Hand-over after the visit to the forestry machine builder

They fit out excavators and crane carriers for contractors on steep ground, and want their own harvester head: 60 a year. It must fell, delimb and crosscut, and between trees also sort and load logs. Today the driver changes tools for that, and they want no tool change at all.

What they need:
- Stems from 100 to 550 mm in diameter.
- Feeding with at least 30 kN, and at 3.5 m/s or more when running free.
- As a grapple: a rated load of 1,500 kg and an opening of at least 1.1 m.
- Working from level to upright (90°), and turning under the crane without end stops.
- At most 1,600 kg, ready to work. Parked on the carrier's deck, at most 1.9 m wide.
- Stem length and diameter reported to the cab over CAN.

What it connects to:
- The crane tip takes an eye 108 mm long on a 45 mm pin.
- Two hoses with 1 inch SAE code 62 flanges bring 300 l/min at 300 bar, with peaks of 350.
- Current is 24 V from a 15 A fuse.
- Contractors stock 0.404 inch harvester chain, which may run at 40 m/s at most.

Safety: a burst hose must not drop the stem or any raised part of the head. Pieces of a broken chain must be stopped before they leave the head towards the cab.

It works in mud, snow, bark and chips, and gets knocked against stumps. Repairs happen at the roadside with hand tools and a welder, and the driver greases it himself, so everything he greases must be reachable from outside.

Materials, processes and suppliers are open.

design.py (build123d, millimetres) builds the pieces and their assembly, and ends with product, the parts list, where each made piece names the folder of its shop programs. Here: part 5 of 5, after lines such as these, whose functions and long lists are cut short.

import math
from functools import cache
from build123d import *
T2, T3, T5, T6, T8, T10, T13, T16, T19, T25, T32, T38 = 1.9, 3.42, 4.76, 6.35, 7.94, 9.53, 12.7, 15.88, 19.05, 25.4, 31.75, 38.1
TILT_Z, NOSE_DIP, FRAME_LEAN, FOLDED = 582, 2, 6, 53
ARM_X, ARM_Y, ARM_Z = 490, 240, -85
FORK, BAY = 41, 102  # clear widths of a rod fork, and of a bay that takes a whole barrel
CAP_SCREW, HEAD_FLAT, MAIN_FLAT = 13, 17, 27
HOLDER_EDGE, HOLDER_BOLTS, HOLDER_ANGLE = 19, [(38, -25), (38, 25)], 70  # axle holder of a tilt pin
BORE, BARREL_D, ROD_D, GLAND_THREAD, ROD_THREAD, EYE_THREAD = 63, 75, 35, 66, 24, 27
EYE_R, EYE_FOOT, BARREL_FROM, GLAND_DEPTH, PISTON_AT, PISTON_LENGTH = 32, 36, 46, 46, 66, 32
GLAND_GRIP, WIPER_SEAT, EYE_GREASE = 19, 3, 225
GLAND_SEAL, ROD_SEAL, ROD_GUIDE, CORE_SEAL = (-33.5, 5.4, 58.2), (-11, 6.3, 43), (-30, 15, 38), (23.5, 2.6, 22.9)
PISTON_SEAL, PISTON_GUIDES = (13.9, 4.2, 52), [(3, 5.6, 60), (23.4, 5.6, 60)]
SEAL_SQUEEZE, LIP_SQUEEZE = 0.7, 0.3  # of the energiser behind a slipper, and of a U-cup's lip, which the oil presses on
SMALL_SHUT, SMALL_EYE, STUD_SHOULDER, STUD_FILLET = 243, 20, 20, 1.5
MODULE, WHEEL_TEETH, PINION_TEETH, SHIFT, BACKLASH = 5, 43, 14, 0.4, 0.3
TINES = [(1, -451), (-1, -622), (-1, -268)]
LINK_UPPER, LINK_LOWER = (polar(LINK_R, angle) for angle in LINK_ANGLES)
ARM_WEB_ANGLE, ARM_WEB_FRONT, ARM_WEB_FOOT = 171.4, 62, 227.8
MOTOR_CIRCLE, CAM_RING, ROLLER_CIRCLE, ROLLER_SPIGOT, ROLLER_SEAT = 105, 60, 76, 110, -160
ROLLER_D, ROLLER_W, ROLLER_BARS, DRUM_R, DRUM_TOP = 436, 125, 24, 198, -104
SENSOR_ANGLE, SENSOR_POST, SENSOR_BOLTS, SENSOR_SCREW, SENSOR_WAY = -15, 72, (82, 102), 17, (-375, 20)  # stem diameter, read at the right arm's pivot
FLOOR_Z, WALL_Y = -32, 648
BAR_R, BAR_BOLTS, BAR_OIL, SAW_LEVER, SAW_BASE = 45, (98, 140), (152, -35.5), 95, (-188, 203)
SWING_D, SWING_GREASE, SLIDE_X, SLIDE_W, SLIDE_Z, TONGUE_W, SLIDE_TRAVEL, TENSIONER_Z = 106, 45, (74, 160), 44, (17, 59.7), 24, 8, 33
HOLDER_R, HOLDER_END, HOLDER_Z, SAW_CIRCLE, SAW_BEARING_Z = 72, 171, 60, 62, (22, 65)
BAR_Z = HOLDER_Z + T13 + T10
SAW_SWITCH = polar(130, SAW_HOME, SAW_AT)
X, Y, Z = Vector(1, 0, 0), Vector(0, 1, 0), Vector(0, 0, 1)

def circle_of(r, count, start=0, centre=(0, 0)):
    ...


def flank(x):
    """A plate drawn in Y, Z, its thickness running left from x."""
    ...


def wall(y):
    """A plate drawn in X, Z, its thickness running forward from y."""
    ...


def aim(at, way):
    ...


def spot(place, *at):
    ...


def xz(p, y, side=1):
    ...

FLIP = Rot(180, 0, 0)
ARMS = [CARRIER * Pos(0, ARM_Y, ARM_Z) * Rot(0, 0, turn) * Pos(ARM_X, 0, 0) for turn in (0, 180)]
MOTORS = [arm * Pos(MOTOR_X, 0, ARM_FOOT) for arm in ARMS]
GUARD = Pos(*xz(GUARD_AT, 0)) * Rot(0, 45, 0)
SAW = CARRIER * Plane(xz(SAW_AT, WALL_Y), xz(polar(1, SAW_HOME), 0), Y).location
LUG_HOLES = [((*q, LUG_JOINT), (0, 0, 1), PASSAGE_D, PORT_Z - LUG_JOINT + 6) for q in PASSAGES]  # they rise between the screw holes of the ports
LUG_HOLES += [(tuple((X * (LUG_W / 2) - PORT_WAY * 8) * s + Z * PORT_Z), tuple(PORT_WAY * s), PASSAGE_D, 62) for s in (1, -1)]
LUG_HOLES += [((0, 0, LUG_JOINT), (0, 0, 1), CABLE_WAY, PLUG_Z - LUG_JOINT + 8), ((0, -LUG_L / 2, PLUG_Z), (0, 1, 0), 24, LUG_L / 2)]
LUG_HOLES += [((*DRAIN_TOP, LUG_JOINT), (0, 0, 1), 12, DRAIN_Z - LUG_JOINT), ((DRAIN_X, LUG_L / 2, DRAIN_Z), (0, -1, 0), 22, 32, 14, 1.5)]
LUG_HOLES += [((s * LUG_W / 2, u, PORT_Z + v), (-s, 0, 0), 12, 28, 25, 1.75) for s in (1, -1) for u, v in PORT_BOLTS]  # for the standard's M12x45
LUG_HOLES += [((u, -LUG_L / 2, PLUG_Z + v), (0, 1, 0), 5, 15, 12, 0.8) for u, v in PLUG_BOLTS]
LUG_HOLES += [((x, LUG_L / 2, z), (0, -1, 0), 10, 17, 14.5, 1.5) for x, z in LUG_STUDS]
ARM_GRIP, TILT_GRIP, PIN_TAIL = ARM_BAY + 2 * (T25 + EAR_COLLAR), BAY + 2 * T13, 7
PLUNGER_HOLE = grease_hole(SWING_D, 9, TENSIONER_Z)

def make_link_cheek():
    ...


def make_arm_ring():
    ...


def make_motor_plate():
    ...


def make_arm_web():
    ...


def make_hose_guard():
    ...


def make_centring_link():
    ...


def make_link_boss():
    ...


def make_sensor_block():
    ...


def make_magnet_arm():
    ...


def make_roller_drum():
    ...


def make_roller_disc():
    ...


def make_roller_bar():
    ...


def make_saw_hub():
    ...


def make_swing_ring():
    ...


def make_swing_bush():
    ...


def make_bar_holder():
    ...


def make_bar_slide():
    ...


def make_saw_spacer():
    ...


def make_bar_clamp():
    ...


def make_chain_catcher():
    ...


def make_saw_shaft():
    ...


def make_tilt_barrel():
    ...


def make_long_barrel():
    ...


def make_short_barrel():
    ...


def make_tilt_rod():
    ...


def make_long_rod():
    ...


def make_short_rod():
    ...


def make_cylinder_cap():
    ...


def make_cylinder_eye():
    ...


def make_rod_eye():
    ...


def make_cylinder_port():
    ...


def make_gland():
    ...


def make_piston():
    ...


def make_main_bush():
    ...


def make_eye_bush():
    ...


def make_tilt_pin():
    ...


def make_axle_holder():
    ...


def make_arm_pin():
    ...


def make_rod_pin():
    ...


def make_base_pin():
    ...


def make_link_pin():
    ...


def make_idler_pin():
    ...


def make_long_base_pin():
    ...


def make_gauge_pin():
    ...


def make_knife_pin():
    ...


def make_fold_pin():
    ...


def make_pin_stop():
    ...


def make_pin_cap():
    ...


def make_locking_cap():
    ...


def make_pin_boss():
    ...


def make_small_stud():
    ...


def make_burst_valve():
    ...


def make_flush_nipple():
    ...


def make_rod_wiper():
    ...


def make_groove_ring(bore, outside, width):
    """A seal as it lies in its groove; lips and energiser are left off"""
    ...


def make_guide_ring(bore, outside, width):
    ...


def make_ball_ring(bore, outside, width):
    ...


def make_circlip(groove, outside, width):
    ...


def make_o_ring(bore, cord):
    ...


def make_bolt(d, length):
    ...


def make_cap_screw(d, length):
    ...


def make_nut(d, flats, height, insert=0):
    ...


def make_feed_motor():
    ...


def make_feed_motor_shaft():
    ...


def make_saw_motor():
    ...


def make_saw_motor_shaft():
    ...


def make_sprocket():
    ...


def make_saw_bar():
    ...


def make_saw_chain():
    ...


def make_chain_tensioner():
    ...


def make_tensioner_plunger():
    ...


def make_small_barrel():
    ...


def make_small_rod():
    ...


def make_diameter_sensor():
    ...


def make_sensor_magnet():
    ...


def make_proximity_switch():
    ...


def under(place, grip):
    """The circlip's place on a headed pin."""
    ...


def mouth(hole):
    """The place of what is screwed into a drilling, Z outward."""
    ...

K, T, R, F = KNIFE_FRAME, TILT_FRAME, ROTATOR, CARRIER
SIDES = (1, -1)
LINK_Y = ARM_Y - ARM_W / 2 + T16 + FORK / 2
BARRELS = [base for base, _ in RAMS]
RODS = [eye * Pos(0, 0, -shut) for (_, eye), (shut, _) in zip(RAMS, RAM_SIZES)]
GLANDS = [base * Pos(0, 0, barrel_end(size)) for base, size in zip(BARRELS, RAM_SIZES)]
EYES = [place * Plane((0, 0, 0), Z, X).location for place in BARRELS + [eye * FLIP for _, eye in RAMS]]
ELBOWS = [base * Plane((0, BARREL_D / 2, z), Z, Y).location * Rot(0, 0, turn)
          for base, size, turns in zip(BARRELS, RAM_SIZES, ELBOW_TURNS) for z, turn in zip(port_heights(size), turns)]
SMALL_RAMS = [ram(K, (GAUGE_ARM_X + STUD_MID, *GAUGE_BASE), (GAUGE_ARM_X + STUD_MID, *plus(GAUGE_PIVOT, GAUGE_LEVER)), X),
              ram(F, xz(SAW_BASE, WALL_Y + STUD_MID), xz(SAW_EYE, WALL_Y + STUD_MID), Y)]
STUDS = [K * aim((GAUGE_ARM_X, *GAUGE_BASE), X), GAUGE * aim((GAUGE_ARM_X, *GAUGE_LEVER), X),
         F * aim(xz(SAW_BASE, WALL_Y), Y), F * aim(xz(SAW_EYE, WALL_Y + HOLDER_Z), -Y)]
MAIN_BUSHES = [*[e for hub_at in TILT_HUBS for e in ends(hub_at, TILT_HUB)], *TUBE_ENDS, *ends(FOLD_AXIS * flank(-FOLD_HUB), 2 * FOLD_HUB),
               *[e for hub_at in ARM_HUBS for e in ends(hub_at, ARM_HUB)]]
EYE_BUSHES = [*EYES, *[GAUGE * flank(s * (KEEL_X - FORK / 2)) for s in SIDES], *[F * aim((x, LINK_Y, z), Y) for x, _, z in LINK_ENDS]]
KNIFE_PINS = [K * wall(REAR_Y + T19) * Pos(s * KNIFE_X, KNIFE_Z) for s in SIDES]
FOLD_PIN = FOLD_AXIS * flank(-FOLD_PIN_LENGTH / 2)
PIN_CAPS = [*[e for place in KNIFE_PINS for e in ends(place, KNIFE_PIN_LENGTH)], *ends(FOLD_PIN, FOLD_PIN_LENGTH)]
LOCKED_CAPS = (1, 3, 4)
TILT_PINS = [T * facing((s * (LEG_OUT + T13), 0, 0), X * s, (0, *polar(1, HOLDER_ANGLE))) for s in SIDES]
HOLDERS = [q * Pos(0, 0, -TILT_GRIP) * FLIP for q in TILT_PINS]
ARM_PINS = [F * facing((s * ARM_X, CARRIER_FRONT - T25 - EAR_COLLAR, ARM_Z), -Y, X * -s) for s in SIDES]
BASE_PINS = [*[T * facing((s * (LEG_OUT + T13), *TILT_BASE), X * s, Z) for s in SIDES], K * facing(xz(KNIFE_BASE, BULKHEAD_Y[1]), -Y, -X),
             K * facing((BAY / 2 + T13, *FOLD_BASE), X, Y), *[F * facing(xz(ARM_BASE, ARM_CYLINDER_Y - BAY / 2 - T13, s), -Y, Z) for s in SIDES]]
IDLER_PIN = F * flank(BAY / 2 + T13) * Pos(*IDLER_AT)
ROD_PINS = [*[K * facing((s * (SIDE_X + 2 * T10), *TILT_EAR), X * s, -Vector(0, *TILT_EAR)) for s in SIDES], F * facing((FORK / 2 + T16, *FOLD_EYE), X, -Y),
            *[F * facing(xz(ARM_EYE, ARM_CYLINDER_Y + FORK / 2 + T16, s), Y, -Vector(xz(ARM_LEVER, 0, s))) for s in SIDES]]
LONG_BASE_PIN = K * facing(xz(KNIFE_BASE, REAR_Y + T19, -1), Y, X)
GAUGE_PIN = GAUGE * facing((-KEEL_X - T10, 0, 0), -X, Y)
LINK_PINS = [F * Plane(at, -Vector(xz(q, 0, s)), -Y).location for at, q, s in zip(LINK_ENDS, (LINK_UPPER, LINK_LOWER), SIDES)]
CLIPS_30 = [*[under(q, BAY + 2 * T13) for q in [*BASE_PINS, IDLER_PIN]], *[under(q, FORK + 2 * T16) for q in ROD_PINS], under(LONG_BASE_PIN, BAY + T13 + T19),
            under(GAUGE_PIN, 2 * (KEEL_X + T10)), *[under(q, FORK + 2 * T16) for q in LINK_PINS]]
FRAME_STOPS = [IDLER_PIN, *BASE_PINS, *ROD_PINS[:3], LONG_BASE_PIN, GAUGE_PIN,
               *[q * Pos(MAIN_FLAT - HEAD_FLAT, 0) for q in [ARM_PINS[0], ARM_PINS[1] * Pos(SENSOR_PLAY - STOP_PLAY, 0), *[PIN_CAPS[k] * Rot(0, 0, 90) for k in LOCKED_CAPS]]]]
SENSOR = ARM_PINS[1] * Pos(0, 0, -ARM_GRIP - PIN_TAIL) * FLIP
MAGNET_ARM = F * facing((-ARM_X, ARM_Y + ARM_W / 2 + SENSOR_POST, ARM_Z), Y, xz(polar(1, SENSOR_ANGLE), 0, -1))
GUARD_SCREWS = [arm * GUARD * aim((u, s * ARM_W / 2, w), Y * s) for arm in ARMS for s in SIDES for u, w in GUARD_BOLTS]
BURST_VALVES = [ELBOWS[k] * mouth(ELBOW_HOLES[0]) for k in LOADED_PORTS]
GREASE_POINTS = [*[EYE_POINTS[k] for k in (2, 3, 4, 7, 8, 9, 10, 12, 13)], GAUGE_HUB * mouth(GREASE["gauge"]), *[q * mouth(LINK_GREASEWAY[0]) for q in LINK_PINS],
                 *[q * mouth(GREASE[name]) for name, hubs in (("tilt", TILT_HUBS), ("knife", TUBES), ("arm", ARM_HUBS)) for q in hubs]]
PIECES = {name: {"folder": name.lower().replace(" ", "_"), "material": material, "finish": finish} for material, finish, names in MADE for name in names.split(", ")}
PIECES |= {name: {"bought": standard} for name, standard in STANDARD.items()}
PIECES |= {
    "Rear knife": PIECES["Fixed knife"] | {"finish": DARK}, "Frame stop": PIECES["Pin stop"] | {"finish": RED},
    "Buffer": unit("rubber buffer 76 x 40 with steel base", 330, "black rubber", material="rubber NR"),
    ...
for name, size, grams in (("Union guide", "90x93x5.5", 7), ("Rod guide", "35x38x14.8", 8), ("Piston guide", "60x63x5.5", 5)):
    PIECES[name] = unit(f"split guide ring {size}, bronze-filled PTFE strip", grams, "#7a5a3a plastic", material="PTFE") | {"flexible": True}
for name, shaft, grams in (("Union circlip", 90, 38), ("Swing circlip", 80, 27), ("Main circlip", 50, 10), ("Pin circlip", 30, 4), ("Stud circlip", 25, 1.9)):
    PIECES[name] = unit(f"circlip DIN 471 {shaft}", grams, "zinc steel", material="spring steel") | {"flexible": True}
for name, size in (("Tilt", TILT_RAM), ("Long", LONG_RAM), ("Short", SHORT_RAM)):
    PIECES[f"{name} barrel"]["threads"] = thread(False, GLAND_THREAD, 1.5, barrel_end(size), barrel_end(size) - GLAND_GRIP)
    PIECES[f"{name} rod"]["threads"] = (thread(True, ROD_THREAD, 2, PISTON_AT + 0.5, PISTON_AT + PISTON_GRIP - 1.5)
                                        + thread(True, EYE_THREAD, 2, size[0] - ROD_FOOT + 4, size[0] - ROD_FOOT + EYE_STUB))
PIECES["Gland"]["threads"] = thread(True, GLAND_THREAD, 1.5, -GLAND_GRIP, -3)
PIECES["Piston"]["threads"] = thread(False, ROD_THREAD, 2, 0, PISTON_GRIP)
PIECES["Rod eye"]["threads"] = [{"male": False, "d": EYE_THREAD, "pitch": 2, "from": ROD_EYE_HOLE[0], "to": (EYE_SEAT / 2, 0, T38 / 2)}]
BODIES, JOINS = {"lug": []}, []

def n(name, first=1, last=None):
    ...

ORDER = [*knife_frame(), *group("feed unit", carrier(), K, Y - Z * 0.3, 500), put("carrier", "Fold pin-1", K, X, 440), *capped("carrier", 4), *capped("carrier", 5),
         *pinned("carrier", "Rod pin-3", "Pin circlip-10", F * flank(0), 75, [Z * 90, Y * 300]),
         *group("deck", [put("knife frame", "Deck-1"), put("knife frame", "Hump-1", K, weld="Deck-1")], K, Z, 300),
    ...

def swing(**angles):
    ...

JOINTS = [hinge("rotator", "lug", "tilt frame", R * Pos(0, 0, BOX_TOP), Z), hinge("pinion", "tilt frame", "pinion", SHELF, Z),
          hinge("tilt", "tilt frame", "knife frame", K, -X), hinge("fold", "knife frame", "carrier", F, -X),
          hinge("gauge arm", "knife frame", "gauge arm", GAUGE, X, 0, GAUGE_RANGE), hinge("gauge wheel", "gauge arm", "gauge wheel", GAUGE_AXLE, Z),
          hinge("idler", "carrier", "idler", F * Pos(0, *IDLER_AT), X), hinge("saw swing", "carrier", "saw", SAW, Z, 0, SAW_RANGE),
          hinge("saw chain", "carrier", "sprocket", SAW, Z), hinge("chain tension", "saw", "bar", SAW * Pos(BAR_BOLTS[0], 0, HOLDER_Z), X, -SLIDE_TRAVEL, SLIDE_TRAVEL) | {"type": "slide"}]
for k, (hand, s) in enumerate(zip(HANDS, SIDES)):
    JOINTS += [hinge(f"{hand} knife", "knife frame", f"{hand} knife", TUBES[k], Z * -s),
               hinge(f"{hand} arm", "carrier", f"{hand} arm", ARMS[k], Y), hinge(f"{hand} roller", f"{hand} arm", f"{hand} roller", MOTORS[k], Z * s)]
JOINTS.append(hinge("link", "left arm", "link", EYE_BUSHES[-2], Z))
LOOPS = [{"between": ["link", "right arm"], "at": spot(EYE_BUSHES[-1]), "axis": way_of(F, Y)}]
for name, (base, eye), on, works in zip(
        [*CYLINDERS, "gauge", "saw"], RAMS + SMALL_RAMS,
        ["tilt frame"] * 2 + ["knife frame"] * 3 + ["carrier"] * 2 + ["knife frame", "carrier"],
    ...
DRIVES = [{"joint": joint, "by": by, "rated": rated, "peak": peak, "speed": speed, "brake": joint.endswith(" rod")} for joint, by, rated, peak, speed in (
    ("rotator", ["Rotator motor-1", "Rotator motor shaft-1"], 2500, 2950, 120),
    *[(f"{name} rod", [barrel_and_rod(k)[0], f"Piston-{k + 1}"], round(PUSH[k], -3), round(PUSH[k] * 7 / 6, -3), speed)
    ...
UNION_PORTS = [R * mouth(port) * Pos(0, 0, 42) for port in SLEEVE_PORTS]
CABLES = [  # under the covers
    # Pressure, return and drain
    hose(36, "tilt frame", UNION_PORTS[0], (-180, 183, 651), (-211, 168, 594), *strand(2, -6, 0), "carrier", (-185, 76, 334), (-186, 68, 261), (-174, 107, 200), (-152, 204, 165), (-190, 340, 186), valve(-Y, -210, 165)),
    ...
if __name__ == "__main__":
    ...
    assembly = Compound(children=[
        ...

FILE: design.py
        *[F * Plane((s * ARM_X, LINK_Y + FORK / 2, ARM_Z), xz(q, 0, s), Y).location * make_link_cheek() for s, q in zip(SIDES, (LINK_UPPER, LINK_LOWER))],  # Link cheek
        *[q * make_arm_ring() for q in MOTORS],  # Arm ring
        *[q * make_motor_plate() for q in MOTORS],  # Motor plate
        *[q * Rot(0, ARM_WEB_ANGLE, 0) * Rot(0, 0, 90 - 90 * s) * flank(-T8 / 2) * make_arm_web() for q, s in zip(ARMS, SIDES)],  # Arm web
        *[q * GUARD * make_hose_guard() for q in ARMS],  # Hose guard
        *[q * make_bolt(8, 30) for q in GUARD_SCREWS],  # Guard screw
        *[q * Pos(0, 0, -T16 - T2) * FLIP * make_nut(8, 13, 6.8, 2.4) for q in GUARD_SCREWS],  # Guard nut
        SENSOR * make_diameter_sensor(),  # Diameter sensor-1
        *[SENSOR * Pos(0, s * SENSOR_SCREW, 6) * make_cap_screw(5, 16) for s in SIDES],  # Small screw
        MAGNET_ARM * Pos(0, 0, -SENSOR_POST) * make_sensor_block(),  # Sensor block-1
        MAGNET_ARM * make_magnet_arm(),  # Magnet arm-1
        MAGNET_ARM * FLIP * make_sensor_magnet(),  # Sensor magnet-1
        *[MAGNET_ARM * Pos(r, 0, T6) * make_bolt(8, 20) for r in SENSOR_BOLTS],  # Sensor screw
        F * wall(LINK_Y + T25 / 2) * make_centring_link(),  # Centring link-1
        *[q * make_link_boss() for q in EYE_BUSHES[-2:]],  # Link boss
        *[q * make_feed_motor() for q in MOTORS],  # Feed motor
        *[q * make_feed_motor_shaft() for q in MOTORS],  # Feed motor shaft
        *[q * Pos(x, y, -CAM_RING) * FLIP * make_cap_screw(16, 80) for q in MOTORS for x, y in circle_of(MOTOR_CIRCLE, 6, 30)],  # Feed motor screw
        *[q * Pos(0, 0, DRUM_TOP - ROLLER_W) * make_roller_drum() for q in MOTORS],  # Roller drum
        *[q * Pos(0, 0, ROLLER_SEAT - T19) * make_roller_disc() for q in MOTORS],  # Roller disc
        *[q * Rot(0, 0, 360 * (k + 0.5) / ROLLER_BARS) * Pos(-T10 / 2, DRUM_R, DRUM_TOP) * Rot(0, 90, 0) * make_roller_bar() for q in MOTORS for k in range(ROLLER_BARS)],  # Roller bar
        *[q * Pos(x, y, ROLLER_SEAT - T19) * FLIP * make_bolt(16, 35) for q in MOTORS for x, y in circle_of(ROLLER_CIRCLE, 10)],  # Roller screw

        SAW * make_saw_hub(),  # Saw hub-1
        SAW * Pos(0, 0, -T16) * make_saw_motor(),  # Saw motor-1
        SAW * Pos(0, 0, -T16) * make_saw_motor_shaft(),  # Saw motor shaft-1
        *[SAW * Pos(x, y, -T16 - 14) * FLIP * make_cap_screw(12, 45) for x, y in circle_of(SAW_CIRCLE, 4, 45)],  # Saw motor screw
        SAW * make_saw_shaft(),  # Saw shaft-1
        SAW * make_saw_spacer(),  # Saw spacer-1
        *[SAW * Pos(0, 0, z) * make_ball_ring(25, 33.6, 15) for z in SAW_BEARING_Z],  # Saw inner ring
        *[SAW * Pos(0, 0, z) * make_ball_ring(34.2, 52, 15) for z in SAW_BEARING_Z],  # Saw outer ring
        SAW * Pos(0, 0, SAW_BEARING_Z[1] + 15) * make_sprocket(),  # Sprocket-1
        SAW * Pos(0, 0, SAW_BEARING_Z[1] + 27) * make_nut(20, 30, 18, 6),  # Sprocket nut-1
        SAW * make_swing_ring(),  # Swing ring-1
        SAW * make_swing_bush(),  # Swing bush-1
        SAW * Pos(0, 0, HOLDER_Z + T13 + 0.45) * make_circlip(76.5, 92, 2.5),  # Swing circlip-1
        SAW * Pos(0, 0, HOLDER_Z) * make_bar_holder(),  # Bar holder-1
        SAW * make_bar_slide(),  # Bar slide-1
        *[SAW * q * make_bar_clamp() for q in (Pos(0, 0, BAR_Z - T10), Pos(0, 0, BAR_Z + T6 + T10) * FLIP)],  # Bar clamp
        *[SAW * Pos(x, 0, BAR_Z + T6 + T10) * make_bolt(12, 40) for x in BAR_BOLTS],  # Bar screw
        SAW * Pos(0, 0, BAR_Z) * make_saw_bar(),  # Saw bar-1
        SAW * Pos(0, 0, BAR_Z + T6 / 2) * make_saw_chain(),  # Saw chain-1
        SAW * aim((SLIDE_X[0], 0, TENSIONER_Z), X) * make_chain_tensioner(),  # Chain tensioner-1
        SAW * mouth(PLUNGER_HOLE) * make_tensioner_plunger(),  # Tensioner plunger-1
        SAW * Pos(-76, 23, HOLDER_Z + T13) * make_chain_catcher(),  # Chain catcher-1
        F * aim(xz(SAW_SWITCH, WALL_Y + SLIDE_Z[0] - 3), -Y) * make_proximity_switch(),  # Saw switch-1

        *[q * make_tilt_barrel() for q in BARRELS[:2]],  # Tilt barrel
        *[q * make_long_barrel() for q in BARRELS[2:5]],  # Long barrel
        *[q * make_short_barrel() for q in BARRELS[5:]],  # Short barrel
        *[q * make_tilt_rod() for q in RODS[:2]],  # Tilt rod
        *[q * make_long_rod() for q in RODS[2:5]],  # Long rod
        *[q * make_short_rod() for q in RODS[5:]],  # Short rod
        *[q * make_cylinder_cap() for q in BARRELS],  # Cylinder cap
        *[q * Pos(0, 0, -T38 / 2) * make_cylinder_eye() for q in EYES[:7]],  # Cylinder eye
        *[q * Pos(0, 0, -T38 / 2) * make_rod_eye() for q in EYES[7:]],  # Rod eye
        *[q * make_cylinder_port() for q in ELBOWS],  # Cylinder port
        *[q * make_burst_valve() for q in BURST_VALVES],  # Burst valve
        *[q * make_gland() for q in GLANDS],  # Gland
        *[q * Pos(0, 0, GLAND_SEAL[0] + 2) * make_o_ring(58, 3) for q in GLANDS],  # Gland seal
        *[q * Pos(0, 0, GLAND_SEAL[0] + 4) * make_groove_ring(GLAND_SEAL[2], BORE, 1.4) for q in GLANDS],  # Back-up ring
        *[q * Pos(0, 0, ROD_SEAL[0] + 0.15) * make_groove_ring(ROD_D - 2 * LIP_SQUEEZE, ROD_SEAL[2], ROD_SEAL[1] - 0.3) for q in GLANDS],  # Rod seal
        *[q * Pos(0, 0, ROD_GUIDE[0] + 0.1) * make_guide_ring(ROD_D + 0.02, ROD_GUIDE[2], ROD_GUIDE[1] - 0.2) for q in GLANDS],  # Rod guide
        *[q * Pos(0, 0, WIPER_SEAT) * make_rod_wiper() for q in GLANDS],  # Rod wiper
        *[q * Pos(0, 0, PISTON_AT) * make_piston() for q in RODS],  # Piston
        *[q * Pos(0, 0, PISTON_AT + PISTON_SEAL[0] + 0.1) * make_groove_ring(PISTON_SEAL[2], BORE + 2 * SEAL_SQUEEZE, PISTON_SEAL[1] - 0.2) for q in RODS],  # Piston seal
        *[q * Pos(0, 0, PISTON_AT + z + 0.05) * make_guide_ring(d, BORE - 0.06, width - 0.1) for q in RODS for z, width, d in PISTON_GUIDES],  # Piston guide
        *[q * Pos(0, 0, PISTON_AT + CORE_SEAL[0] + CORE_SEAL[1] / 2) * make_o_ring(22, 2) for q in RODS],  # Core seal
        *[q * flank(x) * make_pin_boss() for q in BARRELS for x in (FORK / 2, -BAY / 2)],  # Pin boss
        *[base * make_small_barrel() for base, _ in SMALL_RAMS],  # Small barrel
        *[eye * make_small_rod() for _, eye in SMALL_RAMS],  # Small rod
        *[q * make_small_stud() for q in STUDS],  # Small stud
        *[q * Pos(0, 0, STUD_SHOULDER + SMALL_EYE + 0.15) * make_circlip(23.9, 34, 1.2) for q in STUDS],  # Stud circlip

        *[q * make_main_bush() for q in MAIN_BUSHES],  # Main bush
        *[q * make_eye_bush() for q in EYE_BUSHES],  # Eye bush
        *[q * make_tilt_pin() for q in TILT_PINS],  # Tilt pin
        *[q * make_axle_holder() for q in HOLDERS],  # Axle holder
        *[q * Pos(u, v, T6) * make_bolt(10, 20) for q in HOLDERS for u, v in HOLDER_BOLTS],  # Holder screw
        *[q * make_arm_pin() for q in ARM_PINS],  # Arm pin
        *[q * make_knife_pin() for q in KNIFE_PINS],  # Knife pin
        FOLD_PIN * make_fold_pin(),  # Fold pin-1
        *[q * make_pin_cap() for k, q in enumerate(PIN_CAPS) if k not in LOCKED_CAPS],  # Pin cap
        *[PIN_CAPS[k] * make_locking_cap() for k in LOCKED_CAPS],  # Locking cap
        *[q * Pos(0, s * CAP_SCREW, T8) * make_cap_screw(10, 25) for q in PIN_CAPS for s in SIDES],  # Cap screw
        *[q * make_base_pin() for q in BASE_PINS],  # Base pin
        *[q * make_rod_pin() for q in ROD_PINS],  # Rod pin
        LONG_BASE_PIN * make_long_base_pin(),  # Long base pin-1
        GAUGE_PIN * make_gauge_pin(),  # Gauge pin-1
        IDLER_PIN * make_idler_pin(),  # Idler pin-1
        *[q * make_link_pin() for q in LINK_PINS],  # Link pin
        *[q * make_pin_stop() for q in LINK_PINS + ROD_PINS[3:]],  # Pin stop
        *[q * make_pin_stop() for q in FRAME_STOPS],  # Frame stop
        *[q * make_circlip(28.6, 39, 1.5) for q in CLIPS_30],  # Pin circlip
        *[under(q, ARM_GRIP) * make_circlip(47, 60, 2) for q in ARM_PINS],  # Main circlip
        *[q * make_flush_nipple() for q in GREASE_POINTS],  # Flush nipple
    ])

    product = {
        "name": "Konrad Woody WH60-1 harvester head",
        "yearly": 60,
        "pieces": PIECES,
        "bodies": BODIES,
        "joins": JOINS,
        "joints": JOINTS,
        "loops": LOOPS,
        "couples": [{"follows": "pinion", "drive": "rotator", "ratio": WHEEL_TEETH / PINION_TEETH, "between": ["Pinion-1", "Rotator wheel-1"]}],
        "drives": DRIVES,
        "tools": [{"on": "Bed-1", "at": spot(K, 0, TINES[0][1], -400), "payload_kg": 1500}],
        "carries": [{"on": n("Tine blade", 1, 3), "newtons": 15000}],
        # Oil: 300 bar (350 at most), 300 l/min from the carrier machine, through lug, shaft and union to the valve bank, and from there to each motor and cylinder.
        # Valve rail: 24 V from the machine's 15 A fuse, through the cab's stop button and door switch, connector, slip ring and cores of 1.5 mm2 to J1.3. Cut, all spools centre.
        # Logic rail: 24 V 1 A, the same way to J1.1, fused by F1 and clamped; it feeds the sensors, and U2 makes 3.3 V 0.5 A of it. CAN is on J1.4 and J1.6.
        # Ten protected bridges with read-back feed 20 solenoids (0.83 A each, one of a pair at a time) from the high side, through J2 and the valve cable, so a chafed wire drops its valve.
        # A pair each: rotator, tilt, knives, fold, arms, feed, saw swing, saw motor and measuring wheel. The pressure section has the last two: the knives' proportional
        # reducing valve (80 to 210 bar), and the tensioner's dump valve for changing the chain. The oil pump strokes with each saw swing.
        # Encoder, diameter sensor, tilt switch and saw switch reach J3, each by its own cable and sealed socket. There is no fan.
        "cables": CABLES,
        "order": ORDER,
        "show": [{"move": swing(knives=90) | {"rotator": 40}, "seconds": 1.2},
                 {"move": swing(fold=FOLDED, knives=35), "seconds": 1.2},
                 {"move": swing(arms=36) | {"gauge arm": 9}, "seconds": 0.7},
                 {"move": {"left roller": 720, "right roller": 720, "gauge wheel": 1900, "idler": 3600}, "seconds": 1.2, "steady": True},
                 {"move": {"saw swing": 90, "saw chain": 3600}, "seconds": 1.2},
                 {"move": swing(arms=0) | {"saw swing": 0}, "seconds": 1.2},
                 {"move": swing(tilt=90, knives=100) | {"rotator": 0}, "seconds": 1.6}],
        "stands": False,
        "mounted": ["Lug-1"],  # it hangs from the crane by this lug
        "spec": {"grams": 1450000, "volts": 24,
                 "loads": [{"in": "Long barrel-3", "bar": 300}, {"in": "Union sleeve-1", "bar": 350}],
                 "flows": [{"of": "oil", "bar": bar, "in": spot(R, *Vector(at) + Vector(way) * 28), "out": spot(outlet, 0, 0, -25), "bore": 20}
                           for bar, (at, way, *_), outlet in zip((300, 20), LUG_HOLES[2:], UNION_PORTS)]},
    }
